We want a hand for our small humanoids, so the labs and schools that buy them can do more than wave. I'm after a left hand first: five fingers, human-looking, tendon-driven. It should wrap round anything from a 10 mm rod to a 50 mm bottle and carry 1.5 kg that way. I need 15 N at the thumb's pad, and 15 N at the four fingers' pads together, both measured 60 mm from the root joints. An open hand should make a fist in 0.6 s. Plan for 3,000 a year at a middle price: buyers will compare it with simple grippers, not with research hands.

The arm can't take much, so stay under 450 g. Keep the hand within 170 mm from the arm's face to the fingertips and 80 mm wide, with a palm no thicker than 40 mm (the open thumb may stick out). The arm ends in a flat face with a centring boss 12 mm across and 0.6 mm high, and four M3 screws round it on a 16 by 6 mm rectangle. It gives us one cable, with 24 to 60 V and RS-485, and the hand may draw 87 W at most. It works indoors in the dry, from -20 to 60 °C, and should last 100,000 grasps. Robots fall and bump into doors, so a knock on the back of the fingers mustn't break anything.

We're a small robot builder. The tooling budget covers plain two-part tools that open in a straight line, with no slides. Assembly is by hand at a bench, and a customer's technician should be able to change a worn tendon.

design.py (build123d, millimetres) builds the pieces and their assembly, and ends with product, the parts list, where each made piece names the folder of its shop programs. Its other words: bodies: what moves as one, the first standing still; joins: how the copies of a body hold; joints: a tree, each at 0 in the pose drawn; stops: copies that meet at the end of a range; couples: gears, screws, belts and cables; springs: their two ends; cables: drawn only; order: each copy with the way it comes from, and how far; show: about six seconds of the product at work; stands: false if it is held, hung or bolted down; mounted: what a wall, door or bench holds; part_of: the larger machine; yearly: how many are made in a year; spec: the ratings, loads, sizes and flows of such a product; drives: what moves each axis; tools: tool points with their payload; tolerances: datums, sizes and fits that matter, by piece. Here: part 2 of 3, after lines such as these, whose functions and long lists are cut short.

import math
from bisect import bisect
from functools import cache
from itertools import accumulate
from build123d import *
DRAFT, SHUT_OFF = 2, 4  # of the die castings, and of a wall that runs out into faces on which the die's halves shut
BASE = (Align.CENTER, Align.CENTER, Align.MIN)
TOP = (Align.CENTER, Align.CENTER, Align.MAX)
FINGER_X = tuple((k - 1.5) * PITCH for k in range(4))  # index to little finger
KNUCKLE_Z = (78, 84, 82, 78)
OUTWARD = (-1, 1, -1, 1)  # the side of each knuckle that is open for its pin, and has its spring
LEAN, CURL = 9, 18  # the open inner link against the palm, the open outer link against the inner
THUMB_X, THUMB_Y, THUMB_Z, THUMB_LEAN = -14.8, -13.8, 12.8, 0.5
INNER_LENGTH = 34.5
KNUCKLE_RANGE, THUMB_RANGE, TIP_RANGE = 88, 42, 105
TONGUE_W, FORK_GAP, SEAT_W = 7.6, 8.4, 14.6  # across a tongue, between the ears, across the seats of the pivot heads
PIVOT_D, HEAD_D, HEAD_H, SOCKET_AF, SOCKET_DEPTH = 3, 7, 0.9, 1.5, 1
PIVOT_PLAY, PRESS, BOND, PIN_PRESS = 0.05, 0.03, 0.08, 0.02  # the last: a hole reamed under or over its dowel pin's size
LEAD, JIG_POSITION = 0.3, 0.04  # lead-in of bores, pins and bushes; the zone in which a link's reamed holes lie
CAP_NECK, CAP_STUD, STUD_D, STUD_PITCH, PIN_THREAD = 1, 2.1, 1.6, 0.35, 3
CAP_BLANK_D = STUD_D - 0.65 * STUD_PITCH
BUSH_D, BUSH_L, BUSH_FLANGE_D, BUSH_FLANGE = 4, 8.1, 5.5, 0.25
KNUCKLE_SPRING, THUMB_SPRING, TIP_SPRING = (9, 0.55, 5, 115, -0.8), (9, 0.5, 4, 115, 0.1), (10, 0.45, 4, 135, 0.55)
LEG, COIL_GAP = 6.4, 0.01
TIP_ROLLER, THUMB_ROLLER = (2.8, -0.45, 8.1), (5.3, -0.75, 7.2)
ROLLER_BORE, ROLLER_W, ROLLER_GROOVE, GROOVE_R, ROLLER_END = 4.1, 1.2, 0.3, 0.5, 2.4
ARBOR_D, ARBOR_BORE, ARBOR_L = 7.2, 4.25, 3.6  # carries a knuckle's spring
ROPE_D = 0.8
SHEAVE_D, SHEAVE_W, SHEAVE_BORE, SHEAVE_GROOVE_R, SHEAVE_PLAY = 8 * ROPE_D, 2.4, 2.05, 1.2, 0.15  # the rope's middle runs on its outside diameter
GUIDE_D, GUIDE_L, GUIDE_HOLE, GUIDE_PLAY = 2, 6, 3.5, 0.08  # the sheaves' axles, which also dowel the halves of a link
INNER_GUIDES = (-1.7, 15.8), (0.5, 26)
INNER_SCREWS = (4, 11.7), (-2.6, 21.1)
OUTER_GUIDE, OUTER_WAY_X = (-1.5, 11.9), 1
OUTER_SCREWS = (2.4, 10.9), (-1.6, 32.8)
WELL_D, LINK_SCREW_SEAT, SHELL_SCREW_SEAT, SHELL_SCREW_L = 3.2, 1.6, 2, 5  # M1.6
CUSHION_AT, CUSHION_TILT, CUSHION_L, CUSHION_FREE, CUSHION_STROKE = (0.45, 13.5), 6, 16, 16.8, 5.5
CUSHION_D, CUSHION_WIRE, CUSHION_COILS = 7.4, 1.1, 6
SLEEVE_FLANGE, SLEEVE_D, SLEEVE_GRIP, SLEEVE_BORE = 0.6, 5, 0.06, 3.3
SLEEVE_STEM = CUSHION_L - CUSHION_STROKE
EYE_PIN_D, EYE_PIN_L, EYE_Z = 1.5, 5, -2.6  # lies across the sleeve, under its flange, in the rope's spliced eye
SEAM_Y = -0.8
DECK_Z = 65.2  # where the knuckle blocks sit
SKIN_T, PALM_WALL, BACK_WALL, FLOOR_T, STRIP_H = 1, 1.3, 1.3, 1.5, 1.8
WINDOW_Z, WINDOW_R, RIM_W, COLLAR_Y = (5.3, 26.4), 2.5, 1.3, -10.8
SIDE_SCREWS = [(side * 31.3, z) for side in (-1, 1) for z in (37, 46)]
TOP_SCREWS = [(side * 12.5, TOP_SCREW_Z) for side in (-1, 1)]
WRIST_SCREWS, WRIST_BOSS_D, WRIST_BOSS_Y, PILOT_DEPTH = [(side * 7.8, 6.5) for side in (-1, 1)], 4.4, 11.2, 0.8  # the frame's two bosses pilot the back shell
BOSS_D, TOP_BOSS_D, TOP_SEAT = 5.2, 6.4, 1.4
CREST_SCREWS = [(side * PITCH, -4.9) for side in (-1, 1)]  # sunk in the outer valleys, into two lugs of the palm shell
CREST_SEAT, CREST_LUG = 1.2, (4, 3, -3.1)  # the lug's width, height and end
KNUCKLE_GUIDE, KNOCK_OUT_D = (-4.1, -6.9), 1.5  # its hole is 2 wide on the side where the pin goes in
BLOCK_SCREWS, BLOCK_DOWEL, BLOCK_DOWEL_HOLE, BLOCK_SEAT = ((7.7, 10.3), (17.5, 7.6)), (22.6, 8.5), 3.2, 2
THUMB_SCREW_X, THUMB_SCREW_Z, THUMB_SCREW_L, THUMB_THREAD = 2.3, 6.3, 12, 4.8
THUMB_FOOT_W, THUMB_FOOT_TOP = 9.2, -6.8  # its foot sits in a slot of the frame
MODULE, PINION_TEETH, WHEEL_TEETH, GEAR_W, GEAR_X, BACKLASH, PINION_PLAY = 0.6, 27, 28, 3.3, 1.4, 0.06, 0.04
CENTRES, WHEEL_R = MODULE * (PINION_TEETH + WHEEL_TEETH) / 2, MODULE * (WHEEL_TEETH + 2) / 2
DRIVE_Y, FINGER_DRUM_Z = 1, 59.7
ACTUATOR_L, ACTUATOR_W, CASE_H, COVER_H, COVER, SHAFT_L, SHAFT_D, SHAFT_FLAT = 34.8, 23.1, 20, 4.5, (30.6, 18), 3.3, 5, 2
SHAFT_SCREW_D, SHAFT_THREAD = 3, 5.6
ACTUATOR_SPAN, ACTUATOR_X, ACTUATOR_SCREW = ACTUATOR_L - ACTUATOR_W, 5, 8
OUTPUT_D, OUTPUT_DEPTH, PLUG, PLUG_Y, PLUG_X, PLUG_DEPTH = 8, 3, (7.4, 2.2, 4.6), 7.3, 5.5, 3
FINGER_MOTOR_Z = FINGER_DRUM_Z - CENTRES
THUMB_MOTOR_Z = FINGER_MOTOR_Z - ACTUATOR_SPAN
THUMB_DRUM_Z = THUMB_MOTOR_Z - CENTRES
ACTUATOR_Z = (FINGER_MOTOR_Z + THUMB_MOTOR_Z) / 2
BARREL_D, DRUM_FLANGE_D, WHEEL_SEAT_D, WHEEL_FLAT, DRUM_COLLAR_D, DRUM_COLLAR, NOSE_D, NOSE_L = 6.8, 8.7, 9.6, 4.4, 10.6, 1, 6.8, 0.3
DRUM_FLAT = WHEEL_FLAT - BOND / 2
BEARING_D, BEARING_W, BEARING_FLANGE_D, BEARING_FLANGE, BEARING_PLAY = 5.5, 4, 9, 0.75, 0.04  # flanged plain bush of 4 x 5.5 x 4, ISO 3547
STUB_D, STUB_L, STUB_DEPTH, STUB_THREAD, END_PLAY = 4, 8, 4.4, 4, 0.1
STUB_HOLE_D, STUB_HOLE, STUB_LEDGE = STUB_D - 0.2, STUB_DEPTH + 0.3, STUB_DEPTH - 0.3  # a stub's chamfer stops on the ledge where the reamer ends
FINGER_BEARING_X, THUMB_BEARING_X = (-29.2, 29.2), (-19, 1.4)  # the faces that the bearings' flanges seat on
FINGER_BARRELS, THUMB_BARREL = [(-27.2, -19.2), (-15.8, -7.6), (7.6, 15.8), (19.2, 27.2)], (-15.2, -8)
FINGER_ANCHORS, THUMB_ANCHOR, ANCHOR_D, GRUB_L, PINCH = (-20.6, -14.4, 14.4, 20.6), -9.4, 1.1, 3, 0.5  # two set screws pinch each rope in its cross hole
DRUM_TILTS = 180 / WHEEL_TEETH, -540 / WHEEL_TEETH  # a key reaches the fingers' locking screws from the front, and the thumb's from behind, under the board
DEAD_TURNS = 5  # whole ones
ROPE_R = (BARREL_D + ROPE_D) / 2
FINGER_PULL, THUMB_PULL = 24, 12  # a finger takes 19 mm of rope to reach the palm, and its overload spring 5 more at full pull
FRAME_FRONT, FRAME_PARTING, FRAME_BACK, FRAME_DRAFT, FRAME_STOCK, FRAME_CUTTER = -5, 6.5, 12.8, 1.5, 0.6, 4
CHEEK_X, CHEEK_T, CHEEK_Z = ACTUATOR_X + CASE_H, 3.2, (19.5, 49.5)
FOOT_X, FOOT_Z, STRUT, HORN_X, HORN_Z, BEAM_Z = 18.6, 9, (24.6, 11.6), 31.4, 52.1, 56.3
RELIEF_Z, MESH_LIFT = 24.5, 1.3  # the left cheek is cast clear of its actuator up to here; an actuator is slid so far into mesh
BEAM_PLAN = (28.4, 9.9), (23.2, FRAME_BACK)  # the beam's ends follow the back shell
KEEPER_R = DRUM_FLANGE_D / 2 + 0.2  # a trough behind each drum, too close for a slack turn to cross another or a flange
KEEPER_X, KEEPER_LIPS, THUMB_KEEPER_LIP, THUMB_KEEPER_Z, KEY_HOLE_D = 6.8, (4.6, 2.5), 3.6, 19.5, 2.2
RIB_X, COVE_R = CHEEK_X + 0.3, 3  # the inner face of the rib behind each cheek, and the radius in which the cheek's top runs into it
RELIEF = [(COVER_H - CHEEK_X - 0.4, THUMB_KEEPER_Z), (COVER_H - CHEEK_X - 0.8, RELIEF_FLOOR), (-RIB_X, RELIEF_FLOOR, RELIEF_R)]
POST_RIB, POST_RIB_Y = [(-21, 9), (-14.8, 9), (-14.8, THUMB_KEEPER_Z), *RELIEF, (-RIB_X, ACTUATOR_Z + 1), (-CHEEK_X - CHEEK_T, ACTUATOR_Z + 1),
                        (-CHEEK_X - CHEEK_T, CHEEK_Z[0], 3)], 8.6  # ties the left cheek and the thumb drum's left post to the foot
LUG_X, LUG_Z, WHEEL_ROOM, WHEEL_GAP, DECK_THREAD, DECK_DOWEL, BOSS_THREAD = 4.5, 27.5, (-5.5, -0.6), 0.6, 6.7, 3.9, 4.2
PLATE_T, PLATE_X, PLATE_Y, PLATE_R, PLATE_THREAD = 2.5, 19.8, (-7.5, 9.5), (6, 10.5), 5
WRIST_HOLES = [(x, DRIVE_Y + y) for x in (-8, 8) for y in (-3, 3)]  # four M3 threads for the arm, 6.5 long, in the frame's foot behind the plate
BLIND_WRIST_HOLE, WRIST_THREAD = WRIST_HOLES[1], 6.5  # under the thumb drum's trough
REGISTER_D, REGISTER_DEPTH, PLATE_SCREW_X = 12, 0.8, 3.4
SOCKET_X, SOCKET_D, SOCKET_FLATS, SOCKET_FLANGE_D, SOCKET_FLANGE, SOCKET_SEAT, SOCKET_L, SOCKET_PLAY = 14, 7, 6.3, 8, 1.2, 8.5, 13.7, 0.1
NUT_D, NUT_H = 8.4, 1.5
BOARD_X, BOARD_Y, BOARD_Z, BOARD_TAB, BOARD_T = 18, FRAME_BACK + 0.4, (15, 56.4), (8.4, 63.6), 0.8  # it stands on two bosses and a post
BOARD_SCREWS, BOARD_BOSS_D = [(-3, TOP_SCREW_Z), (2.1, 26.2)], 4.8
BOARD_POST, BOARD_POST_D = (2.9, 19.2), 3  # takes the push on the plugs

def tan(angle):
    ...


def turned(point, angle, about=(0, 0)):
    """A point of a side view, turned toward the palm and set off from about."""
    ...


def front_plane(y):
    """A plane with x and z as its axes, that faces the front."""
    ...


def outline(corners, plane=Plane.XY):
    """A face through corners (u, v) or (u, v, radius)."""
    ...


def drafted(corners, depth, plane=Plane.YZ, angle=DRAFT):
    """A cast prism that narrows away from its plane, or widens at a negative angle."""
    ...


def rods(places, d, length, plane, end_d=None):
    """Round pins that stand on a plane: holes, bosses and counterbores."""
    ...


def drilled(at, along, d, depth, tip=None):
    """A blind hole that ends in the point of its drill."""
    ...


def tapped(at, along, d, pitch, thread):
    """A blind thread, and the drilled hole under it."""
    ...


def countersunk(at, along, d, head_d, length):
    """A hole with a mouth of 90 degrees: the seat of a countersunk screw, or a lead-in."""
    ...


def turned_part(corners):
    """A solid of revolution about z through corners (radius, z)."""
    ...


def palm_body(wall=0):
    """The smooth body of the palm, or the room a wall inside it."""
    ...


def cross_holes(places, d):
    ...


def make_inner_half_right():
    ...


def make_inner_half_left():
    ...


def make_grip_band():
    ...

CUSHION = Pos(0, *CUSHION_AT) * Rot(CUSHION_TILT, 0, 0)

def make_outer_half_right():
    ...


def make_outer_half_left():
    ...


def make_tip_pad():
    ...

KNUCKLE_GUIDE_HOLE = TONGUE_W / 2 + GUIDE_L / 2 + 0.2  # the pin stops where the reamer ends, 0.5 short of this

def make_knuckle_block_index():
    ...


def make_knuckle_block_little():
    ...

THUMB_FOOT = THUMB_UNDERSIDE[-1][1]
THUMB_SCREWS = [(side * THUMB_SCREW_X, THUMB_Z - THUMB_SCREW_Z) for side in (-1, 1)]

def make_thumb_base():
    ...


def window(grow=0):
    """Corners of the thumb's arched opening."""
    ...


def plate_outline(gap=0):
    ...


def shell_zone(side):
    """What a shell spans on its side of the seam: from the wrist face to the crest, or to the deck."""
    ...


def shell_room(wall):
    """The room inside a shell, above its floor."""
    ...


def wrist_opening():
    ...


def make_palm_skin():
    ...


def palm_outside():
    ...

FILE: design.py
@cache
def palm_room():
    with BuildPart() as room:
        add(shell_room(SKIN_T + PALM_WALL))
        add(drafted(window(RIM_W - 0.2), 10, front_plane(COLLAR_Y), -DRAFT), mode=Mode.SUBTRACT)
        add(rods(SIDE_SCREWS, BOSS_D - 1, 14, front_plane(SEAM_Y), BOSS_D - 1 + 28 * tan(1.5)), mode=Mode.SUBTRACT)
        width, height, end = CREST_LUG
        for x, _ in CREST_SCREWS:
            lug = [(x - width / 2, DECK_Z - height, 1), (x + width / 2, DECK_Z - height, 1), (x + width / 2, DECK_Z - 0.04), (x - width / 2, DECK_Z - 0.04)]
            add(drafted(lug, 9, front_plane(end), -0.6), mode=Mode.SUBTRACT)
    return room.part


def make_palm_shell():
    with BuildPart() as shell:
        add(palm_outside())
        add(palm_room(), mode=Mode.SUBTRACT)
        add(wrist_opening(), mode=Mode.SUBTRACT)
        for x, z in SIDE_SCREWS:
            add(tapped((x, SEAM_Y, z), (0, -1, 0), 1.6, 0.35, 3.6), mode=Mode.SUBTRACT)
        add(rods(CREST_SCREWS, 1.6, 6, Plane.XY.offset(DECK_Z - 5)), mode=Mode.SUBTRACT)
    return shell.part


def back_rods(places, d, y, length, angle=0):
    """Pins that stand at places (x, z) and point to the back of the hand."""
    plane = Plane((0, y, 0), x_dir=(1, 0, 0), z_dir=(0, 1, 0))
    return rods([(x, -z) for x, z in places], d, length, plane, d + 2 * length * tan(angle) if angle else None)


@cache
def back_room():
    with BuildPart() as room:
        add(shell_room(BACK_WALL))
        add(back_rods(SIDE_SCREWS, BOSS_D, SEAM_Y, 16, 1.5), mode=Mode.SUBTRACT)
        add(back_rods(TOP_SCREWS, TOP_BOSS_D, FRAME_BACK, 6, DRAFT), mode=Mode.SUBTRACT)
        add(back_rods(WRIST_SCREWS, TOP_BOSS_D + 0.2, WRIST_BOSS_Y - PILOT_DEPTH, 6, DRAFT), mode=Mode.SUBTRACT)
        add(back_rods(WRIST_SCREWS, WRIST_BOSS_D + 2 * LEAD, WRIST_BOSS_Y - PILOT_DEPTH, PILOT_DEPTH, -17))
    return room.part


@cache
def back_outside():
    with BuildPart() as shell:
        add(palm_body())
        add(shell_zone(1), mode=Mode.INTERSECT)
        add(back_rods(SIDE_SCREWS, 3.2, SEAM_Y + SHELL_SCREW_SEAT, 16, 1), mode=Mode.SUBTRACT)
        add(back_rods(TOP_SCREWS, 4.1, FRAME_BACK + TOP_SEAT, 6, DRAFT), mode=Mode.SUBTRACT)
        add(back_rods(WRIST_SCREWS, 4.1, WRIST_BOSS_Y + TOP_SEAT, 6, DRAFT), mode=Mode.SUBTRACT)
    return shell.part


def make_back_shell():
    with BuildPart() as shell:
        add(back_outside())
        add(back_room(), mode=Mode.SUBTRACT)
        add(wrist_opening(), mode=Mode.SUBTRACT)
        add(back_rods(SIDE_SCREWS, 1.8, SEAM_Y - 1, 4), mode=Mode.SUBTRACT)
        add(back_rods(TOP_SCREWS + WRIST_SCREWS, 2.2, WRIST_BOSS_Y - 1, 5), mode=Mode.SUBTRACT)
    return shell.part


# ================================================================ frame, wrist plate and board
THUMB_SEAT_Y = THUMB_Y - THUMB_FOOT
# Faces milled after casting: x, the way that the face looks, from and to in z, and how far back
KEEPER_BACK = DRIVE_Y + KEEPER_R
FRAME_SEATS = [*(("actuator seat", side * CHEEK_X, -side, (low, HORN_Z + 1), FRAME_PARTING + 0.3)
                 for side, low in ((-1, RELIEF_Z), (1, ACTUATOR_Z - COVER[0] / 2 - 0.2 - MESH_LIFT))),
               *(("finger bearing seat", x, way, (FINGER_DRUM_Z - BEARING_FLANGE_D / 2, DECK_Z + 2.5), KEEPER_BACK + 0.1) for x, way in zip(FINGER_BEARING_X, (1, -1))),
               *(("thumb bearing seat", x, way, (THUMB_DRUM_Z - BEARING_FLANGE_D / 2, ACTUATOR_Z - COVER[0] / 2), back)
                 for x, way, back in zip(THUMB_BEARING_X, (1, -1), (KEEPER_BACK + 0.1, FRAME_PARTING + 0.3))),
               *(("slot of the thumb base", THUMB_X - way * half, way, (PLATE_T - 2.5, FOOT_Z + 2), THUMB_SEAT_Y)
                 for way, half in ((1, FRAME_CUTTER / 2), (-1, THUMB_FOOT_W / 2 + 0.05), (1, THUMB_FOOT_W / 2 + 0.05)))]
KEY_WAY = (0, *turned((1, 0), DRUM_TILTS[1]))  # from the thumb drum's axis through its locking screw


def frame_outline():
    """The fork that carries both actuators and both drums, seen from the front, with stock on the faces that are milled."""
    s, cheek, horn = FRAME_STOCK, CHEEK_X - FRAME_STOCK, FINGER_BEARING_X[1] - FRAME_STOCK
    outside = [(FOOT_X, PLATE_T - s), (*STRUT, 3), (CHEEK_X + CHEEK_T, CHEEK_Z[0], 3), (CHEEK_X + CHEEK_T, CHEEK_Z[1], 1),
               (HORN_X, HORN_Z - 0.7, 1), (HORN_X, DECK_Z + s),
               (horn, DECK_Z + s), (horn, HORN_Z + 0.2, 2), (cheek, HORN_Z + 0.2)]
    right = [(cheek, CHEEK_Z[0] - 1, 2), (20.9, 11.8, 2), (19, FOOT_Z, 1.5)]
    left = [*RELIEF, (-RIB_X, RELIEF_Z), (-cheek, RELIEF_Z + 1)]
    floor = THUMB_DRUM_Z - WHEEL_R - WHEEL_GAP
    lug = [(LUG_X, FOOT_Z, 1), (LUG_X, LUG_Z, 1), (THUMB_BEARING_X[1] - s, LUG_Z, 1), (THUMB_BEARING_X[1] - s, FOOT_Z),
           (WHEEL_ROOM[1], FOOT_Z), (WHEEL_ROOM[1], floor, 0.8),
           (WHEEL_ROOM[0], floor, 0.8), (WHEEL_ROOM[0], THUMB_KEEPER_Z)]
    return outside + right + lug + left + [(-c[0], *c[1:]) for c in outside[::-1]]


def trough(z, x0, x1, opening):
    """The room of a drum between x0 and x1, which opens to the front through the given corners."""
    with BuildPart() as room:
        with BuildSketch(Plane.YZ.offset(x0 - 1)):
            with Locations((DRIVE_Y, z)):
                Circle(KEEPER_R)
            add(outline(opening))
        extrude(amount=x1 - x0 + 2)
        add(drafted([(x0, z - 9), (x1, z - 9), (x1, z + 9), (x0, z + 9)], 14, front_plane(FRAME_PARTING), -FRAME_DRAFT), mode=Mode.INTERSECT)
    return room.part


def thumb_trough():
    z, floor = THUMB_DRUM_Z, THUMB_DRUM_Z - KEEPER_R
    opening = [(-6, floor - 7 * tan(FRAME_DRAFT)), (DRIVE_Y, floor), (THUMB_KEEPER_LIP, z), (THUMB_KEEPER_LIP, z + 7), (-6, z + 7)]
    return trough(z, THUMB_BEARING_X[0] + FRAME_STOCK, WHEEL_ROOM[0] + 0.3, opening)


def finger_keeper(side):
    """The beam reaches forward round the back of the finger drum's barrels."""
    (x0, x1), z, (low, high) = sorted((side * KEEPER_X, side * (FINGER_BEARING_X[1] + 0.5))), FINGER_DRUM_Z, KEEPER_LIPS
    with BuildPart() as keeper:
        add(drafted([(x0, BEAM_Z), (x1, BEAM_Z), (x1, DECK_Z + FRAME_STOCK), (x0, DECK_Z + FRAME_STOCK)], FRAME_PARTING - high, front_plane(FRAME_PARTING), FRAME_DRAFT))
        add(trough(z, x0 - 1, x1 + 1, [(-6, z - 7), (low, z - 7), (low, z), (-6, z)]), mode=Mode.SUBTRACT)
    return keeper.part


def cheek_cove(side):
    """The top of a cheek sweeps up into the rib behind it."""
    (x0, x1), y, z, run = sorted((side * RIB_X, side * FINGER_BEARING_X[1])), FRAME_PARTING, HORN_Z + 0.2, COVE_R + 1
    with BuildPart() as cove:
        extrude(outline([(y, z, COVE_R), (y, z + run), (y + 1, z + run), (y + 1, z - 1), (y - run, z - 1), (y - run, z - run * tan(FRAME_DRAFT))],
                        Plane.YZ.offset(x0)), x1 - x0)
        add(drafted([(x0, z - 2), (x1, z - 2), (x1, z + run + 1), (x0, z + run + 1)], run, front_plane(y), FRAME_DRAFT), mode=Mode.INTERSECT)
    return cove.part


@cache
def frame_casting():
    parting, top = front_plane(FRAME_PARTING), DECK_Z + FRAME_STOCK
    horn = [(HORN_X, top), (HORN_X, HORN_Z - 0.7), (CHEEK_X + CHEEK_T, CHEEK_Z[1], 1), (CHEEK_X + CHEEK_T, ACTUATOR_Z), (RIB_X, ACTUATOR_Z), (RIB_X, BEAM_Z, 1)]
    plan = [(HORN_X + 1, FRAME_PARTING - 1), (HORN_X + 1, FRAME_PARTING - 0.2), *BEAM_PLAN, (BEAM_PLAN[-1][0], FRAME_BACK + 1)]
    with BuildPart() as frame:
        add(drafted(horn + [(-c[0], *c[1:]) for c in horn[::-1]], FRAME_PARTING - FRAME_BACK, parting, FRAME_DRAFT))
        extrude(outline(plan + [(-x, y) for x, y in plan[::-1]]), 70, mode=Mode.INTERSECT)
        add(drafted(frame_outline(), FRAME_PARTING - FRAME_FRONT, parting, FRAME_DRAFT))
        add(thumb_trough(), mode=Mode.SUBTRACT)
        add([finger_keeper(side) for side in (-1, 1)])
        add([cheek_cove(side) for side in (-1, 1)])
        add(drafted(POST_RIB, FRAME_PARTING - POST_RIB_Y, parting, 10))
        add(back_rods(WRIST_SCREWS, WRIST_BOSS_D + 2 * (WRIST_BOSS_Y - FRAME_PARTING) * tan(DRAFT), FRAME_PARTING, WRIST_BOSS_Y - FRAME_PARTING, -DRAFT))
        add(back_rods(BOARD_SCREWS, BOARD_BOSS_D + 0.3, FRAME_PARTING, BOARD_Y - FRAME_PARTING, -FRAME_DRAFT))
        add(back_rods([BOARD_POST], BOARD_POST_D, FRAME_PARTING, BOARD_Y - FRAME_PARTING, -FRAME_DRAFT))
    return frame.part


def wheel_room():
    """The notch in the beam that the finger drum's wheel turns in."""
    left, right = GEAR_X - DRUM_COLLAR - 0.3, GEAR_X + GEAR_W + WHEEL_GAP + 0.2
    notch = drafted([(left, BEAM_Z - 2), (right, BEAM_Z - 2), (right, DECK_Z + 1), (left, DECK_Z + 1)], FRAME_PARTING - FRAME_BACK, front_plane(FRAME_PARTING), 3)
    return notch & rods([(DRIVE_Y, FINGER_DRUM_Z)], 2 * (WHEEL_R + WHEEL_GAP), right - left + 2, Plane.YZ.offset(left - 1))


CHEEK_SCREW_X = CHEEK_X + CHEEK_T - 0.2  # the top of their heads


def make_frame():
    with BuildPart() as frame:
        add(frame_casting())
        split(bisect_by=Plane.XY.offset(PLATE_T))
        split(bisect_by=Plane.XY.offset(DECK_Z), keep=Keep.BOTTOM)
        for _, x, facing, (low, high), back in FRAME_SEATS:
            with BuildSketch(front_plane(back)), Locations((x + facing * FRAME_CUTTER / 2, (low + high) / 2)):
                SlotCenterToCenter(high - low, FRAME_CUTTER, rotation=90)
            extrude(amount=20, mode=Mode.SUBTRACT)
        with BuildSketch(front_plane(FRAME_PARTING + 0.3)), Locations((SOCKET_X, SOCKET_SEAT + FRAME_CUTTER / 2)):
            SlotCenterToCenter(SOCKET_FLANGE_D, FRAME_CUTTER)
        extrude(amount=20, mode=Mode.SUBTRACT)
        add(wheel_room(), mode=Mode.SUBTRACT)
        # drums
        add(rods([(DRIVE_Y, FINGER_DRUM_Z)], BEARING_D, 70, Plane.YZ.offset(-35)), mode=Mode.SUBTRACT)
        add(rods([(DRIVE_Y, THUMB_DRUM_Z)], BEARING_D, 40, Plane.YZ.offset(-32)), mode=Mode.SUBTRACT)
        add(rods([(0, 0)], KEY_HOLE_D, 8, Plane((THUMB_ANCHOR, DRIVE_Y, THUMB_DRUM_Z), z_dir=KEY_WAY)), mode=Mode.SUBTRACT)
        for side in (-1, 1):
            # actuators
            for way in (-1, 1):
                add(countersunk((side * CHEEK_SCREW_X, DRIVE_Y, ACTUATOR_Z + way * ACTUATOR_SCREW), (-side, 0, 0), 2.7, 5.6, CHEEK_T + 0.5), mode=Mode.SUBTRACT)
            # knuckle blocks
            for x, y in BLOCK_SCREWS:
                add(tapped((side * x, y, DECK_Z), (0, 0, -1), 2.5, 0.45, DECK_THREAD), mode=Mode.SUBTRACT)
            add(drilled((side * BLOCK_DOWEL[0], BLOCK_DOWEL[1], DECK_Z), (0, 0, -1), GUIDE_D - PIN_PRESS, DECK_DOWEL), mode=Mode.SUBTRACT)
        # wrist
        for places, d in (([spot for spot in WRIST_HOLES if spot != BLIND_WRIST_HOLE], 3), ([(SOCKET_X, DRIVE_Y)], SOCKET_D + SOCKET_PLAY)):
            add(rods(places, d, FOOT_Z + 2, Plane.XY), mode=Mode.SUBTRACT)
        add(tapped((*BLIND_WRIST_HOLE, PLATE_T), (0, 0, 1), 3, 0.5, WRIST_THREAD), mode=Mode.SUBTRACT)
        add(tapped((PLATE_SCREW_X, DRIVE_Y, PLATE_T), (0, 0, 1), 2, 0.4, PLATE_THREAD), mode=Mode.SUBTRACT)
        # thumb base, back shell and board
        add(back_rods([(THUMB_X + x, THUMB_SCREW_Z) for x, _ in THUMB_SCREWS], 2.7, FRAME_FRONT, 12), mode=Mode.SUBTRACT)
        add(back_rods(BOARD_SCREWS[:1], 2, FRAME_PARTING - 1, 9), mode=Mode.SUBTRACT)
        for places, y in ((TOP_SCREWS, FRAME_BACK), (WRIST_SCREWS, WRIST_BOSS_Y), (BOARD_SCREWS[1:], BOARD_Y)):
            for x, z in places:
                add(tapped((x, y, z), (0, -1, 0), 2, 0.4, BOSS_THREAD), mode=Mode.SUBTRACT)
    return frame.part


def flatted(d, flats, length):
    """A round with two flats, which face along x."""
    with BuildPart() as part:
        Cylinder(d / 2, length, align=BASE)
        Box(flats, d + 1, length, align=BASE, mode=Mode.INTERSECT)
    return part.part


def make_wrist_plate():
    with BuildPart() as plate:
        extrude(outline(plate_outline()), PLATE_T)
        add(rods([(0, DRIVE_Y)], REGISTER_D, REGISTER_DEPTH, Plane.XY), mode=Mode.SUBTRACT)
        add(rods([(SOCKET_X, DRIVE_Y)], NUT_D + 0.3, NUT_H, Plane.XY), mode=Mode.SUBTRACT)
        add(flatted(SOCKET_D + SOCKET_PLAY, SOCKET_FLATS + SOCKET_PLAY, PLATE_T).moved(Pos(SOCKET_X, DRIVE_Y)), mode=Mode.SUBTRACT)
        add(rods(WRIST_HOLES, 3.4, PLATE_T, Plane.XY), mode=Mode.SUBTRACT)
        add(countersunk((PLATE_SCREW_X, DRIVE_Y, REGISTER_DEPTH), (0, 0, 1), 2.2, 4.5, PLATE_T), mode=Mode.SUBTRACT)
    return plate.part


def board_outline():
    """Seen from the back of the hand."""
    (low, high), (tab, top) = BOARD_Z, BOARD_TAB
    half = [(BOARD_X, low, 1), (BOARD_X, high, 1), (tab, high, 1), (tab, top, 1)]
    return half + [(-c[0], *c[1:]) for c in half[::-1]]

def make_board():
    with BuildPart() as board:
        extrude(outline(board_outline()), BOARD_T)
        add(rods([(-x, z) for x, z in BOARD_SCREWS], 2.2, BOARD_T, Plane.XY), mode=Mode.SUBTRACT)
    return board.part


# ================================================================ gears and drums
def gear_face(teeth):
    """Involute teeth of 20 degrees, the first on the x axis."""
    pitch_r, pressure = MODULE * teeth / 2, math.radians(20)
    base_r, tip_r, root_r = pitch_r * math.cos(pressure), pitch_r + MODULE, pitch_r - 1.25 * MODULE
    involute = lambda r: math.tan(a := math.acos(min(base_r / r, 1))) - a
    half = lambda r: math.degrees((math.pi * MODULE / 2 - BACKLASH) / (2 * pitch_r) + involute(pitch_r) - involute(r))
    radii = [base_r + (tip_r - base_r) * t * t for t in (0, 0.4, 0.6, 0.8, 1)]
    with BuildSketch() as face:
        with BuildLine():
            for k in range(teeth):
                on = lambda r, angle: turned((r, 0), 360 * k / teeth + angle)
                foot = half(base_r) + math.degrees(0.2 * MODULE / root_r)
                for way in (-1, 1):
                    Spline(*[on(r, way * half(r)) for r in radii])
                    Line(on(base_r, way * half(base_r)), on(root_r, way * foot))
                ThreePointArc(on(tip_r, -half(tip_r)), on(tip_r, 0), on(tip_r, half(tip_r)))
                ThreePointArc(on(root_r, foot), on(root_r, 180 / teeth), on(root_r, 360 / teeth - foot))
        make_face()
    return face.face()


def d_face(d, flat):
    """A round with one flat, toward +x."""
    with BuildSketch() as face:
        Circle(d / 2)
        with Locations((flat, 0)):
            Rectangle(d, d, align=(Align.MIN, Align.CENTER), mode=Mode.SUBTRACT)
    return face.face()


def gear(teeth, bore, flat):
    with BuildPart() as part:
        extrude(gear_face(teeth), GEAR_W, dir=(0, 0, 1))
        extrude(d_face(bore, flat), GEAR_W, mode=Mode.SUBTRACT)
    return part.part


def make_pinion():
    return gear(PINION_TEETH, SHAFT_D + PINION_PLAY, SHAFT_FLAT + PINION_PLAY / 2)


def make_wheel():
    return gear(WHEEL_TEETH, WHEEL_SEAT_D, WHEEL_FLAT)


def drum_ends(seats):
    return seats[0] + BEARING_FLANGE + END_PLAY, seats[1] - BEARING_FLANGE - END_PLAY


def drum_profile(seats, barrels, side):
    """Corners (radius, z) of a drum from end to end: noses for the bearings, barrels for the ropes, the wheel's seat and its collar."""
    first, last = drum_ends(seats)
    flange, seat = DRUM_FLANGE_D / 2, (WHEEL_SEAT_D - BOND) / 2
    hub = [(flange, GEAR_X - DRUM_COLLAR), (DRUM_COLLAR_D / 2, GEAR_X - DRUM_COLLAR), (DRUM_COLLAR_D / 2, GEAR_X),
           (seat, GEAR_X), (seat, GEAR_X + GEAR_W), (flange, GEAR_X + GEAR_W + 0.9)]
    runs = [[(r, side * z) for r, z in hub[::side]], *([(flange, a), (BARREL_D / 2, a), (BARREL_D / 2, b), (flange, b)] for a, b in barrels)]
    middle = [corner for run in sorted(runs, key=lambda run: run[0][1]) for corner in run]
    return [(NOSE_D / 2, first), (NOSE_D / 2, first + NOSE_L), (flange, first + NOSE_L), *middle,
            (flange, last - NOSE_L), (NOSE_D / 2, last - NOSE_L), (NOSE_D / 2, last)]


def drum(seats, barrels, anchors, side):
    first, last = drum_ends(seats)
    with BuildPart() as part:
        add(turned_part([(0, first), *drum_profile(seats, barrels, side), (0, last)]))
        with Locations((DRUM_FLAT, 0, side * GEAR_X)):
            Box(2, WHEEL_SEAT_D, GEAR_W + 1.5, align=(Align.MIN, Align.CENTER, Align.MIN if side > 0 else Align.MAX), mode=Mode.SUBTRACT)
        for z, way in ((first, 1), (last, -1)):
            add(drilled((0, 0, z), (0, 0, way), STUB_HOLE_D, STUB_HOLE), mode=Mode.SUBTRACT)
            add(countersunk((0, 0, z), (0, 0, way), STUB_D + PIN_PRESS, STUB_D + 2 * LEAD, STUB_LEDGE), mode=Mode.SUBTRACT)
        add(rods([(0, z) for z in anchors], ANCHOR_D, 12, Plane.YZ.offset(-6)), mode=Mode.SUBTRACT)
        add(rods([(0, z) for z in anchors], 2, 12, front_plane(6)), mode=Mode.SUBTRACT)
    return part.part


def make_finger_drum():
    return drum(FINGER_BEARING_X, FINGER_BARRELS, FINGER_ANCHORS, 1)


def make_thumb_drum():
    return drum(THUMB_BEARING_X, [THUMB_BARREL], [THUMB_ANCHOR], -1)


# ================================================================ small made pieces
PIN_L = SEAT_W - CAP_NECK


def hex_socket(af, top, depth):
    with BuildPart() as socket:
        with BuildSketch(Plane.XY.offset(top)):
            RegularPolygon(af / 2, 6, major_radius=False)
        extrude(amount=-depth)
    return socket.part


def head_profile():
    return [(HEAD_D / 2, 0), (HEAD_D / 2, HEAD_H - 0.15), (HEAD_D / 2 - 0.15, HEAD_H), (0, HEAD_H)]


def make_pivot_pin():
    r = (PIVOT_D - PIVOT_PLAY) / 2
    with BuildPart() as pin:
        add(turned_part([(0, -PIN_L), (r - LEAD, -PIN_L), (r, 2 * LEAD - PIN_L), (r, 0), *head_profile()]))
        add(hex_socket(SOCKET_AF, HEAD_H, SOCKET_DEPTH), mode=Mode.SUBTRACT)
        add(tapped((0, 0, -PIN_L), (0, 0, 1), STUD_D, STUD_PITCH, PIN_THREAD), mode=Mode.SUBTRACT)
    return pin.part


def make_pivot_cap():
    """Its knurled neck is pressed into the far ear, so that the pin can be screwed on from one side."""
    r, stud, tip, run_out = (PIVOT_D + PRESS) / 2, STUD_D / 2, -CAP_NECK - CAP_STUD, -CAP_NECK - STUD_PITCH
    with BuildPart() as cap:
        add(turned_part([(0, tip), (stud - 0.2, tip), (stud, tip + 0.2), (stud, run_out), (CAP_BLANK_D / 2, run_out), (CAP_BLANK_D / 2, -CAP_NECK),
                         (r - 0.1, -CAP_NECK), (r, 0.15 - CAP_NECK), (r, 0), *head_profile()]))
        add(hex_socket(SOCKET_AF, HEAD_H, SOCKET_DEPTH), mode=Mode.SUBTRACT)
    return cap.part


def bush_profile():
    r, end = (BUSH_D + PRESS) / 2, BUSH_L / 2
    return [(r - 0.25, -end), (r, 2 * LEAD - end), (r, end - BUSH_FLANGE), (BUSH_FLANGE_D / 2, end - BUSH_FLANGE), (BUSH_FLANGE_D / 2, end)]


def make_bush():
    with BuildPart() as bush:
        add(turned_part([(0, -BUSH_L / 2), *bush_profile(), (0, BUSH_L / 2)]))
        with Locations((0, 0, BUSH_L / 2)):
            CounterSinkHole(PIVOT_D / 2, PIVOT_D / 2 + LEAD, counter_sink_angle=90)
    return bush.part


def roller_profile(roller):
    """Corners (radius, z) from the rim's free side to the end of the hub; the rope runs at z = 0."""
    rope_r, x, hub_d = roller
    rim, hub = rope_r - ROPE_D / 2 + ROLLER_GROOVE, GROOVE_R + 0.05
    return [(rim, hub - ROLLER_W), (rim, hub), (hub_d / 2, hub), (hub_d / 2, ROLLER_END - x)]


def rope_roller(roller):
    profile = roller_profile(roller)
    with BuildPart() as part:
        add(turned_part([(0, profile[0][1]), *profile, (0, profile[-1][1])]))
        Torus(roller[0] - ROPE_D / 2 + GROOVE_R, GROOVE_R, mode=Mode.SUBTRACT)
        with Locations((0, 0, profile[-1][1])):
            CounterSinkHole(ROLLER_BORE / 2, ROLLER_BORE / 2 + LEAD, counter_sink_angle=90)
    return part.part


def make_roller():
    return rope_roller(TIP_ROLLER)


def make_thumb_roller():
    return rope_roller(THUMB_ROLLER)


def make_spring_arbor():
    with BuildPart() as arbor:
        add(tube(ARBOR_D, ARBOR_BORE, ARBOR_L))
        chamfer(arbor.edges().filter_by(GeomType.CIRCLE).sort_by(SortBy.RADIUS)[:2], LEAD)
    return arbor.part


def make_sheave():
    with BuildPart() as sheave:
        Cylinder(SHEAVE_D / 2, SHEAVE_W)
        Torus((SHEAVE_D - ROPE_D) / 2 + SHEAVE_GROOVE_R, SHEAVE_GROOVE_R, mode=Mode.SUBTRACT)
        Hole(SHEAVE_BORE / 2)
    return sheave.part


def sleeve_profile():
    """Its stem is the overload spring's stop, and the seat under its flange grips the end coil."""
    stem, seat = SLEEVE_D / 2, (CUSHION_D + SLEEVE_GRIP) / 2 - CUSHION_WIRE
    return [(stem - 0.1, -SLEEVE_STEM), (stem, 0.1 - SLEEVE_STEM), (stem, -1.5 * CUSHION_WIRE), (seat, -CUSHION_WIRE),
            (seat, 0), (CUSHION_D / 2, 0), (CUSHION_D / 2, SLEEVE_FLANGE)]


def make_rope_sleeve():
    with BuildPart() as sleeve:
        add(turned_part([(0, -SLEEVE_STEM), *sleeve_profile(), (0, SLEEVE_FLANGE)]))
        Hole(SLEEVE_BORE / 2)
        add(cross_holes([(0, EYE_Z)], EYE_PIN_D + 0.05), mode=Mode.SUBTRACT)
    return sleeve.part


def spring_tips(spring):
    d, wire, coils, _, _ = spring
    return (0, (d - wire) / 2, -LEG), (coils * (wire + COIL_GAP), (d - wire) / 2, LEG)


def torsion_spring(spring):
    """Wound about x, with one leg down and one up."""
    (d, wire_d, coils, _, _), tips = spring, spring_tips(spring)
    coil = Plane.YZ * Edge.make_helix(wire_d + COIL_GAP, tips[1][0], (d - wire_d) / 2)
    with BuildPart() as part:
        with BuildLine() as wire:
            Spline(tips[0], coil @ 0, tangents=[(0, 0, 1), coil % 0])
            add(coil)
            Spline(coil @ 1, tips[1], tangents=[coil % 1, (0, 0, 1)])
        with BuildSketch(Plane(tips[0])):
            Circle(wire_d / 2)
        sweep(path=wire.wire())
    return part.part


def make_knuckle_spring():
    return torsion_spring(KNUCKLE_SPRING)


def make_thumb_spring():
    return torsion_spring(THUMB_SPRING)


def make_return_spring():
    return torsion_spring(TIP_SPRING)


def tube(d, bore, length):
    with BuildPart() as part:
        Cylinder(d / 2, length, align=BASE)
        Hole(bore / 2)
    return part.part


def make_overload_spring():
    return tube(CUSHION_D, CUSHION_D - 2 * CUSHION_WIRE, CUSHION_L)


# ================================================================ bought pieces
def socket_screw(d, length, head_d, af):
    """ISO 4762."""
    with BuildPart() as screw:
        add(turned_part([(0, -length), (0.38 * d, -length), (d / 2, 0.12 * d - length), (d / 2, 0), (head_d / 2, 0),
                         (head_d / 2, 0.9 * d), (head_d / 2 - 0.08 * d, d), (0, d)]))
        add(hex_socket(af, d, 0.55 * d), mode=Mode.SUBTRACT)
    return screw.part


def countersunk_screw(d, length, af):
    """ISO 10642."""
    with BuildPart() as screw:
        add(turned_part([(0, -length), (0.4 * d, -length), (d / 2, 0.1 * d - length), (d / 2, -0.62 * d), (1.12 * d, 0), (0, 0)]))
        add(hex_socket(af, 0, 0.44 * d), mode=Mode.SUBTRACT)
    return screw.part


def domed_screw(d, length, head_d, head_h, af):
    """ISO 7380 and ISO 7045."""
    with BuildPart() as screw:
        add(turned_part([(0, -length), (0.38 * d, -length), (d / 2, 0.12 * d - length), (d / 2, 0), (head_d / 2, 0),
                         (head_d / 2, 0.3 * head_h), (0.4 * head_d, 0.65 * head_h),
                         (0.25 * head_d, head_h), (0, head_h)]))
        add(hex_socket(af, head_h, 0.6 * head_h), mode=Mode.SUBTRACT)
    return screw.part


def make_set_screw():
    """ISO 4026."""
    with BuildPart() as screw:
        add(turned_part([(0, -GRUB_L), (0.76, -GRUB_L), (1, 0.24 - GRUB_L), (1, 0), (0, 0)]))
        add(hex_socket(0.9, 0, 1.2), mode=Mode.SUBTRACT)
    return screw.part


def dowel(d, length):
    """ISO 2338 and ISO 8734."""
    with BuildPart() as pin:
        Cylinder(d / 2, length, align=BASE)
        chamfer(pin.edges().filter_by(GeomType.CIRCLE), d / 10)
    return pin.part


def make_drum_stub():
    with BuildPart() as stub:
        add(dowel(STUB_D, STUB_L))
        add(tapped((0, 0, STUB_L), (0, 0, -1), 2, 0.4, STUB_THREAD), mode=Mode.SUBTRACT)
    return stub.part


def make_drum_bearing():
    """The flange seats on z = 0."""
    bore, r, end = (STUB_D + BEARING_PLAY) / 2, (BEARING_D + PRESS) / 2, BEARING_W - BEARING_FLANGE
    return turned_part([(bore, LEAD - BEARING_FLANGE), (bore + LEAD, -BEARING_FLANGE), (BEARING_FLANGE_D / 2, -BEARING_FLANGE), (BEARING_FLANGE_D / 2, 0), (r, 0),
                        (r, end - 2 * LEAD), (r - 0.2, end), (bore + 0.2, end), (bore, end - 0.2)])


ACTUATOR_THREADS = [(-ACTUATOR_SPAN / 2 + way * ACTUATOR_SCREW, 0) for way in (-1, 1)]


def make_actuator_case():
    """Its output turns about z at one end; the rear cover has two threads, and each end a bus socket."""
    with BuildPart() as case:
        for size, z, height in (((ACTUATOR_L, ACTUATOR_W), COVER_H - CASE_H, CASE_H - COVER_H), (COVER, -CASE_H, COVER_H)):
            with BuildSketch(Plane.XY.offset(z)):
                with Locations((-ACTUATOR_SPAN / 2, 0)):
                    RectangleRounded(*size, 3)
            extrude(amount=height)
        Cylinder(OUTPUT_D / 2 + 0.05, OUTPUT_DEPTH + 0.05, align=TOP, mode=Mode.SUBTRACT)
        add(rods(ACTUATOR_THREADS, 2.5, 4.8, Plane.XY.offset(-CASE_H)), mode=Mode.SUBTRACT)
        with Locations(*[(-ACTUATOR_SPAN / 2 + way * ACTUATOR_L / 2, PLUG_Y, -PLUG_X) for way in (-1, 1)]):
            Box(2 * PLUG_DEPTH, PLUG[1] - PRESS, PLUG[0], mode=Mode.SUBTRACT)
    return case.part


def make_actuator_output():
    collar = ACTUATOR_X - GEAR_X - GEAR_W
    with BuildPart() as output:
        with Locations((0, 0, collar)):
            Cylinder(OUTPUT_D / 2, OUTPUT_DEPTH + collar, align=TOP)
        extrude(d_face(SHAFT_D - 0.02, SHAFT_FLAT - 0.01), SHAFT_L)
        add(rods([(0, 0)], SHAFT_SCREW_D, SHAFT_THREAD, Plane.XY.offset(SHAFT_L - SHAFT_THREAD)), mode=Mode.SUBTRACT)
    return output.part


def make_bus_plug():
    with BuildPart() as plug:
        Box(*PLUG, align=TOP)
        chamfer(plug.edges().group_by(Axis.Z)[-1], 0.3)
    return plug.part


def make_socket():
    with BuildPart() as socket:
        add(flatted(SOCKET_D, SOCKET_FLATS, SOCKET_SEAT))
        add(turned_part([(0, SOCKET_SEAT), (SOCKET_FLANGE_D / 2, SOCKET_SEAT), (SOCKET_FLANGE_D / 2, SOCKET_SEAT + SOCKET_FLANGE),
                         (2.5, SOCKET_SEAT + SOCKET_FLANGE), (2.5, SOCKET_L), (0, SOCKET_L)]))
        Cylinder(1.9, 7, align=BASE, mode=Mode.SUBTRACT)
        Box(1, 2.5, 4, align=(Align.CENTER, Align.MIN, Align.MIN), mode=Mode.SUBTRACT)
    return socket.part


def make_socket_nut():
    with BuildPart() as nut:
        add(tube(NUT_D, SOCKET_D, NUT_H))
        Box(NUT_D, 1, 0.6, align=BASE, mode=Mode.SUBTRACT)
    return nut.part


# ================================================================ places
DIGITS = ("index", "middle", "ring", "little", "thumb")
THUMB = Pos(THUMB_X, THUMB_Y, THUMB_Z) * Rot(90, 0, 0) * Rot(0, 0, 180)
INNER = [*(Pos(x, 0, z) * Rot(LEAN, 0, 0) for x, z in zip(FINGER_X, KNUCKLE_Z)), THUMB * Rot(THUMB_LEAN, 0, 0)]
OUTER = [link * Pos(0, 0, INNER_LENGTH) * Rot(CURL, 0, 0) for link in INNER]
JOINTS = [link * Rot(-LEAN, 0, 0) for link in INNER + OUTER]  # five roots, then five tips
SIDES = (*OUTWARD, *[1] * 6)
AXLES = [joint * Rot(0, 90 * side, 0) for joint, side in zip(JOINTS, SIDES)]
SPRINGS = [KNUCKLE_SPRING] * 4 + [THUMB_SPRING] + [TIP_SPRING] * 5
COILS_AT = [joint * Rot(0, 90 - 90 * side, 0) * Pos(spring[4], 0, 0) for joint, side, spring in zip(JOINTS, SIDES, SPRINGS)]
ALONG_X = Rot(0, 90, 0)
# Four in the knuckles, then two in each inner link; the guide pins go on with one in each outer link
SHEAVES = [*(JOINTS[k] * Pos(0, *KNUCKLE_GUIDE) * Rot(0, 90 * OUTWARD[k], 0) for k in range(4)),
           *(link * Pos(0, *spot) * ALONG_X for link in INNER for spot in INNER_GUIDES)]
GUIDES = [*(place * Pos(0, 0, TONGUE_W / 2 + 0.5 - KNUCKLE_GUIDE_HOLE) for place in SHEAVES[:4]),
          *(place * Pos(0, 0, -GUIDE_L / 2) for place in [*SHEAVES[4:], *(link * Pos(0, *OUTER_GUIDE) * ALONG_X for link in OUTER)])]
LINK_SCREWS = [link * Pos(LINK_SCREW_SEAT, *spot) * ALONG_X for k in range(5)
               for link, spots in ((INNER[k], INNER_SCREWS), (OUTER[k], OUTER_SCREWS)) for spot in spots]
SLEEVES = [link * CUSHION * Pos(0, 0, CUSHION_L) for link in OUTER[:4]]
DRIVES = (("finger", 1, FINGER_MOTOR_Z, FINGER_DRUM_Z, FINGER_BEARING_X), ("thumb", -1, THUMB_MOTOR_Z, THUMB_DRUM_Z, THUMB_BEARING_X))
ACTUATORS = [Location(Plane((side * ACTUATOR_X, DRIVE_Y, z), x_dir=(0, 0, side), z_dir=(-side, 0, 0))) for _, side, z, _, _ in DRIVES]
DRUMS = [Location(Plane((0, DRIVE_Y, drive[3]), x_dir=(0, 0, 1), z_dir=(1, 0, 0))) * Rot(0, 0, tilt) for drive, tilt in zip(DRIVES, DRUM_TILTS)]
BEARINGS = [Pos(x, DRIVE_Y, z) * Rot(0, 90 * way, 0) for _, _, _, z, seats in DRIVES for x, way in zip(seats, (-1, 1))]
ANCHORS = [*(DRUMS[0] * Pos(0, 0, x) for x in FINGER_ANCHORS), DRUMS[1] * Pos(0, 0, THUMB_ANCHOR) * Rot(0, 0, 180)]
CHEEKS = [Pos(side * CHEEK_SCREW_X, DRIVE_Y, ACTUATOR_Z) * Rot(0, 90 * side, 0) for side in (1, -1)]
PLUGS = [Pos(side * (ACTUATOR_X + PLUG_X), DRIVE_Y + PLUG_Y, ACTUATOR_Z - ACTUATOR_L / 2 + PLUG_DEPTH) for side in (1, -1)]
BOARD = Location(Plane((0, BOARD_Y, 0), x_dir=(-1, 0, 0), z_dir=(0, 1, 0)))
FROM_BACK = Rot(-90, 0, 0)

if __name__ == "__main__":
    inner_right, inner_left, outer_right, outer_left = make_inner_half_right(), make_inner_half_left(), make_outer_half_right(), make_outer_half_left()
    band, pad, pin, cap = make_grip_band(), make_tip_pad(), make_pivot_pin(), make_pivot_cap()
    bush, roller, arbor, sheave = make_bush(), make_roller(), make_spring_arbor(), make_sheave()
    knuckle_spring, tip_spring = make_knuckle_spring(), make_return_spring()
    pinion, wheel, short_dowel = make_pinion(), make_wheel(), dowel(GUIDE_D, GUIDE_L)
    m16, m2, m25 = socket_screw(1.6, SHELL_SCREW_L, 3, 1.5), socket_screw(2, 5, 3.8, 1.5), socket_screw(2.5, 8, 4.5, 2)
    assembly = Compound(children=[
        Pos() * make_frame(),  # Frame-1
        Pos() * make_wrist_plate(),  # Wrist plate-1
        Pos() * make_palm_shell(),  # Palm shell-1
        Pos() * make_palm_skin(),  # Palm skin-1
        Pos() * make_back_shell(),  # Back shell-1
        Pos() * make_knuckle_block_index(),  # Knuckle block index-1
        Pos() * make_knuckle_block_little(),  # Knuckle block little-1
        THUMB * make_thumb_base(),  # Thumb base-1
        BOARD * make_board(),  # Board-1
        DRUMS[0] * make_finger_drum(),  # Finger drum-1
        DRUMS[1] * make_thumb_drum(),  # Thumb drum-1
        *[link * inner_right for link in INNER],  # Inner finger half right
        *[link * inner_left for link in INNER],  # Inner finger half left
        *[link * band for link in INNER],  # Grip band
        *[link * outer_right for link in OUTER],  # Outer finger half right
        *[link * outer_left for link in OUTER],  # Outer finger half left
        *[link * pad for link in OUTER],  # Fingertip pad
        *[axle * Pos(0, 0, SEAT_W / 2) * pin for axle in AXLES],  # Pivot pin
        *[axle * Rot(180, 0, 0) * Pos(0, 0, SEAT_W / 2) * cap for axle in AXLES],  # Pivot cap
        *[axle * bush for axle in AXLES],  # Bush
        *[axle * Pos(0, 0, TIP_ROLLER[1]) * roller for axle in AXLES[5:]],  # Rope roller
        AXLES[4] * Pos(0, 0, THUMB_ROLLER[1]) * make_thumb_roller(),  # Thumb roller-1
        *[axle * Pos(0, 0, ROLLER_END - ARBOR_L) * arbor for axle in AXLES[:4]],  # Spring arbor
        *[place * knuckle_spring for place in COILS_AT[:4]],  # Knuckle spring
        COILS_AT[4] * make_thumb_spring(),  # Thumb spring-1
        *[place * tip_spring for place in COILS_AT[5:]],  # Return spring
        *[place * sheave for place in SHEAVES],  # Sheave
        *[place * short_dowel for place in GUIDES],  # Guide pin
        *[place * m16 for place in LINK_SCREWS],  # Link screw
        *[link * CUSHION * make_overload_spring() for link in OUTER[:4]],  # Overload spring
        *[place * make_rope_sleeve() for place in SLEEVES],  # Rope sleeve
        *[place * Pos(-EYE_PIN_L / 2, 0, EYE_Z) * ALONG_X * dowel(EYE_PIN_D, EYE_PIN_L) for place in SLEEVES],  # Eye pin
        *[place * make_actuator_case() for place in ACTUATORS],  # Actuator case
        *[place * make_actuator_output() for place in ACTUATORS],  # Actuator output
        *[place * Pos(0, 0, ACTUATOR_X - GEAR_X - GEAR_W) * pinion for place in ACTUATORS],  # Pinion
        *[place * Pos(0, 0, ACTUATOR_X - GEAR_X) * domed_screw(SHAFT_SCREW_D, 5, 5.7, 1.65, 2) for place in ACTUATORS],  # Pinion screw
        *[place * Pos(0, 0, z) * wheel for place, z in zip(DRUMS, (GEAR_X, -GEAR_X - GEAR_W))],  # Wheel
        *[place * make_drum_bearing() for place in BEARINGS],  # Drum bearing
        *[place * Pos(0, 0, -BEARING_FLANGE - END_PLAY - STUB_DEPTH) * make_drum_stub() for place in BEARINGS],  # Drum stub
        *[place * Rot(way * 90, 0, 0) * Pos(0, 0, GRUB_L + PINCH / 2) * make_set_screw() for place in ANCHORS for way in (1, -1)],  # Rope set screw
        *[cheek * Pos(way * ACTUATOR_SCREW, 0, 0) * countersunk_screw(2.5, 6, 1.5) for cheek in CHEEKS for way in (-1, 1)],  # Actuator screw
        *[place * make_bus_plug() for place in PLUGS],  # Bus plug
        *[Pos(side * BLOCK_DOWEL[0], BLOCK_DOWEL[1], DECK_Z + 0.5 - DECK_DOWEL) * short_dowel for side in (-1, 1)],  # Block dowel
        *[Pos(side * x, y, DECK_Z + BLOCK_SEAT) * m25 for side in (-1, 1) for x, y in BLOCK_SCREWS],  # Block screw
        *[Pos(THUMB_X + x, FRAME_PARTING, THUMB_SCREW_Z) * FROM_BACK * socket_screw(2.5, THUMB_SCREW_L, 4.5, 2) for x, _ in THUMB_SCREWS],  # Thumb screw
        *[Pos(x, BOARD_Y + BOARD_T, z) * FROM_BACK * domed_screw(2, 4, 4, 1.6, 1.3) for x, z in BOARD_SCREWS],  # Board screw
        *[Pos(x, SEAM_Y + SHELL_SCREW_SEAT, z) * FROM_BACK * m16 for x, z in SIDE_SCREWS],  # Side screw
        *[Pos(x, y, DECK_Z + CREST_SEAT) * m16 for x, y in CREST_SCREWS],  # Crest screw
        *[Pos(x, y + TOP_SEAT, z) * FROM_BACK * m2 for places, y in ((TOP_SCREWS, FRAME_BACK), (WRIST_SCREWS, WRIST_BOSS_Y)) for x, z in places],  # Back screw
        Pos(PLATE_SCREW_X, DRIVE_Y, REGISTER_DEPTH) * Rot(180, 0, 0) * countersunk_screw(2, 6, 1.3),  # Plate screw-1
        Pos(SOCKET_X, DRIVE_Y, 0) * make_socket(),  # Wrist socket-1
        Pos(SOCKET_X, DRIVE_Y, 0) * make_socket_nut(),  # Socket nut-1
    ])


# ================================================================ the product
def at(place, *point):
    return [round(v, 3) for v in (place * Pos(*point)).position]


def way(place, *direction):
    return [round(v, 5) for v in ((place * Pos(*direction)).position - place.position).normalized()]


def copies(name, *numbers):
    return [f"{name}-{n}" for n in numbers]


def put(names, place=Pos(), direction=(0, 0, 1), travel=30):
    return {"put": names, "from": way(place, *direction), "travel": travel}


def made(name, material, finish=None, **more):
    return {"folder": name, "material": material, **({"finish": finish} if finish else {}), **more}


def thread(d, pitch, start, end, male=False):
    return {"male": male, "d": d, "pitch": pitch, "from": list(start), "to": list(end)}


def half_tolerances(side, bores, guides):
    """The holes that place one half of a link on the other are reamed through the ground bushes of one jig."""
    holes = [*((mouth - 2 * LEAD, *spot) for spot, _, mouth in bores), *((GUIDE_HOLE - 1, *spot) for spot in guides)]
    return {"features": [{"at": [side * x, y, z], "size": "H7", "position": JIG_POSITION} for x, y, z in holes]}


BLOCKS = ["Knuckle block index-1"] * 2 + ["Knuckle block little-1"] * 2 + ["Thumb base-1"]
HALVES = [[f"{link} finger half {hand}-{k + 1}" for hand in ("left", "right")] for link in ("Inner", "Outer") for k in range(5)]  # the fork of each joint
TONGUES = [[block] for block in BLOCKS] + HALVES[:5]
JOINT_NAMES = [*(f"{digit} knuckle" for digit in DIGITS[:4]), "thumb base", *(f"{digit} tip" for digit in DIGITS)]
FORK_BODIES = [f"{digit} {link}" for link in ("inner", "outer") for digit in DIGITS]
TONGUE_BODIES = ["palm"] * 5 + FORK_BODIES[:5]
RANGES = [KNUCKLE_RANGE] * 4 + [THUMB_RANGE] + [TIP_RANGE] * 5
GEAR_RATIO = WHEEL_TEETH / PINION_TEETH
DRUM_TURNS = [round(math.degrees(pull / ROPE_R)) for pull in (FINGER_PULL, THUMB_PULL)]


def tongue_parts(j):
    """The bush of a joint, what turns on it, and its spring."""
    names = ("Spring arbor", "Knuckle spring", j + 1) if j < 4 else ("Thumb roller", "Thumb spring", 1) if j == 4 else ("Rope roller", "Return spring", j - 4)
    return [f"Bush-{j + 1}", *(f"{name}-{names[2]}" for name in names[:2])]


def inner_guides(name, k):
    return copies(name, 2 * k + 5, 2 * k + 6)


def rope_end(k):
    """The thumb has a drive of its own, and its rope's eye lies round the guide pin."""
    return [f"{name}-{k + 1}" for name in ("Rope sleeve", "Eye pin", "Overload spring") if k < 4]


def link_parts(k):
    """The copies that move with the inner and with the outer link of a digit."""
    n = k + 1
    inner = [*HALVES[k], f"Grip band-{n}", f"Pivot pin-{n}", f"Pivot cap-{n}", *tongue_parts(k + 5),
             *inner_guides("Guide pin", k), *inner_guides("Sheave", k), *copies("Link screw", 4 * k + 1, 4 * k + 2)]
    outer = [*HALVES[k + 5], f"Fingertip pad-{n}", f"Pivot pin-{n + 5}", f"Pivot cap-{n + 5}", f"Guide pin-{n + 14}", *copies("Link screw", 4 * k + 3, 4 * n), *rope_end(k)]
    return inner, outer


def fit_tongue(j):
    """Roller or arbor and spring go into the pocket from the tongue's end, and the bush through them from the side."""
    bush, roller, spring = tongue_parts(j)
    return [{"group": f"roller {j + 1}", "steps": [{"put": [roller]}, put([spring], AXLES[j], travel=5)]},
            put([f"@roller {j + 1}"], JOINTS[j], travel=18), put([bush], AXLES[j], travel=12)]


def build_digit(k):
    n, side = k + 1, (1, 0, 0)
    root, cushion = [], []
    if k < 4:
        sleeve, eye_pin, spring = rope_end(k)
        root = [put([f"Sheave-{n}"], direction=(0, 0, -1), travel=20), put([f"Guide pin-{n}"], AXLES[k], travel=8)]
        cushion = [{"group": f"rope end {n}", "steps": [{"put": [sleeve]}, put([eye_pin], SLEEVES[k], side, 6), put([spring], SLEEVES[k], (0, 0, -1), 12)]},
                   put([f"@rope end {n}"], OUTER[k], side, 8)]
    outer = [{"put": HALVES[k + 5][:1]}, put([f"Guide pin-{n + 14}"], OUTER[k], side, 8), *cushion,
             put(HALVES[k + 5][1:], OUTER[k], side, 10), put(copies("Link screw", 4 * k + 3, 4 * n), OUTER[k], side, 14),
             put([f"Pivot cap-{n + 5}"], AXLES[k + 5], (0, 0, -1), 6), put([f"Fingertip pad-{n}"], OUTER[k], (0, -1, 0.3), 20)]
    steps = [{"put": HALVES[k][:1]}, *(put(inner_guides(name, k), INNER[k], side, 8) for name in ("Guide pin", "Sheave")), put(HALVES[k][1:], INNER[k], side, 10),
             put(copies("Link screw", 4 * k + 1, 4 * k + 2), INNER[k], side, 14), put([f"Pivot cap-{n}"], AXLES[k], (0, 0, -1), 6),
             {"put": [f"Grip band-{n}"], "in_place": "opened"}, *fit_tongue(k + 5),
             {"group": f"outer link {n}", "steps": outer}, put([f"@outer link {n}"], JOINTS[k + 5], travel=20),
             put([f"Pivot pin-{n + 5}"], AXLES[k + 5], travel=18)]
    return [*root, *fit_tongue(k), {"group": DIGITS[k], "steps": steps}, put([f"@{DIGITS[k]}"], JOINTS[k], travel=25), put([f"Pivot pin-{n}"], AXLES[k], travel=18)]


def build_drive(i):
    """The drum goes into its trough from the front, and then the actuator, which slides into mesh along its cheek."""
    name, side = DRIVES[i][:2]
    n, anchors = i + 1, (2, 4, 6, 8) if side > 0 else (10,)
    motor = [{"put": [f"Actuator case-{n}", f"Actuator output-{n}"]}, put([f"Pinion-{n}"], ACTUATORS[i], travel=6),
             put([f"Pinion screw-{n}"], ACTUATORS[i], travel=8)]
    spool = [{"put": [f"{name.capitalize()} drum-1"]}, put([f"Wheel-{n}"], DRUMS[i], (0, 0, side), 32),
             *(put(copies("Rope set screw", *(a - first for a in anchors)), ANCHORS[-i], (0, 1 - 2 * first, 0), 6) for first in (1, 0))]
    return [{"group": f"{name} spool", "steps": spool}, put([f"@{name} spool"], direction=(0, -1, 0)),
            *(put([f"Drum stub-{b + 1}"], BEARINGS[b], travel=12) for b in (2 * i, 2 * i + 1)),
            {"group": f"{name} actuator", "steps": motor}, {"put": [f"@{name} actuator"], "path": [[0, 0, -side * MESH_LIFT], [0, -30, 0]]},
            put(copies("Actuator screw", 2 * n - 1, 2 * n), CHEEKS[i], travel=12)]


def heading(a, b):
    """Of the straight run between two wheels (x, y, z, radius). The radius is negative where the rope passes in front of the wheel."""
    return math.degrees(math.atan2(b[2] - a[2], b[1] - a[1]) - math.asin((b[3] - a[3]) / math.dist(a[1:3], b[1:3])))

def rope(k):
    """From the set screws through its dead turns on the drum, then taut from wheel to wheel, to the eye round a pin."""
    i, inner, outer, anchor = k // 4, FORK_BODIES[k], FORK_BODIES[k + 5], ANCHORS[k]
    spool, x = f"{DRIVES[i][0]} drum", at(JOINTS[k], THUMB_ROLLER[1] * i, 0, 0)[0]
    start, frame = anchor.position.X, (Pos(x, 0, 0), THUMB)[i]
    end = x - math.copysign(DRUM_TURNS[i] / 720 * ROPE_D, x - start)
    wheel = lambda body, place, spot, r: (body, (*at(frame.inverse() * place, *spot), r))
    pin_r = (GUIDE_D + ROPE_D) / 2
    wheels = [wheel("palm", Pos(), (end, DRIVE_Y, DRIVES[i][3]), (-ROPE_R, ROPE_R)[i]),
              wheel("palm", JOINTS[k], *(((0, *KNUCKLE_GUIDE), -SHEAVE_D / 2), ((THUMB_ROLLER[1], 0, 0), -THUMB_ROLLER[0]))[i]),
              *(wheel(inner, INNER[k], (0, *spot), SHEAVE_D / 2) for spot in INNER_GUIDES),
              wheel(inner, INNER[k], (TIP_ROLLER[1], 0, INNER_LENGTH), -TIP_ROLLER[0]), wheel(outer, OUTER[k], (0, *OUTER_GUIDE), pin_r)]
    if k < 4:
        wheels.append(wheel(outer, SLEEVES[k], (0, 0, EYE_Z), (EYE_PIN_D + ROPE_D) / 2))
    angles = [heading(a, b) for (_, a), (_, b) in zip(wheels, wheels[1:])]
    route = []
    for (body, (across, y, z, r)), first, last in zip(wheels, [angles[0], *angles], [*angles, angles[-1] + 220]):
        steps = math.ceil(abs(last - first) / 60)
        for angle in (first + (last - first) * q / max(steps, 1) for q in range(steps + 1)):
            route.append([body, at(frame, across, *turned((0, -r), angle, (y, z))), way(frame, 0, *turned((1, 0), angle))])
    route.append([outer, at(frame, across, *turned((2.5, -r), last, (y, z))), route[-1][2]])
    mouth, leave = (math.degrees(math.atan2(p[1] - DRIVE_Y, p[2] - DRIVES[i][3])) for p in (at(anchor, 1, 0, 0), route[0][1]))
    wrap = 360 * DEAD_TURNS + (leave - mouth) % 360
    points = [[spool, at(anchor, r, 0, 0), way(anchor, 1, 0, 0)] for r in (1 - BARREL_D / 2, BARREL_D / 2 - 0.3)]
    for angle in (20, *range(45, round(wrap) - 20, 45)):
        place = Pos(start + (end - start) * angle / wrap, DRIVE_Y, DRIVES[i][3]) * Rot(-mouth - angle, 0, 0)
        points.append([spool, at(place, 0, 0, ROPE_R), way(place, (end - start) / math.radians(wrap) / ROPE_R, 1, 0)])
    return {"d": ROPE_D, "finish": "dark grey rope", "through": points + route}
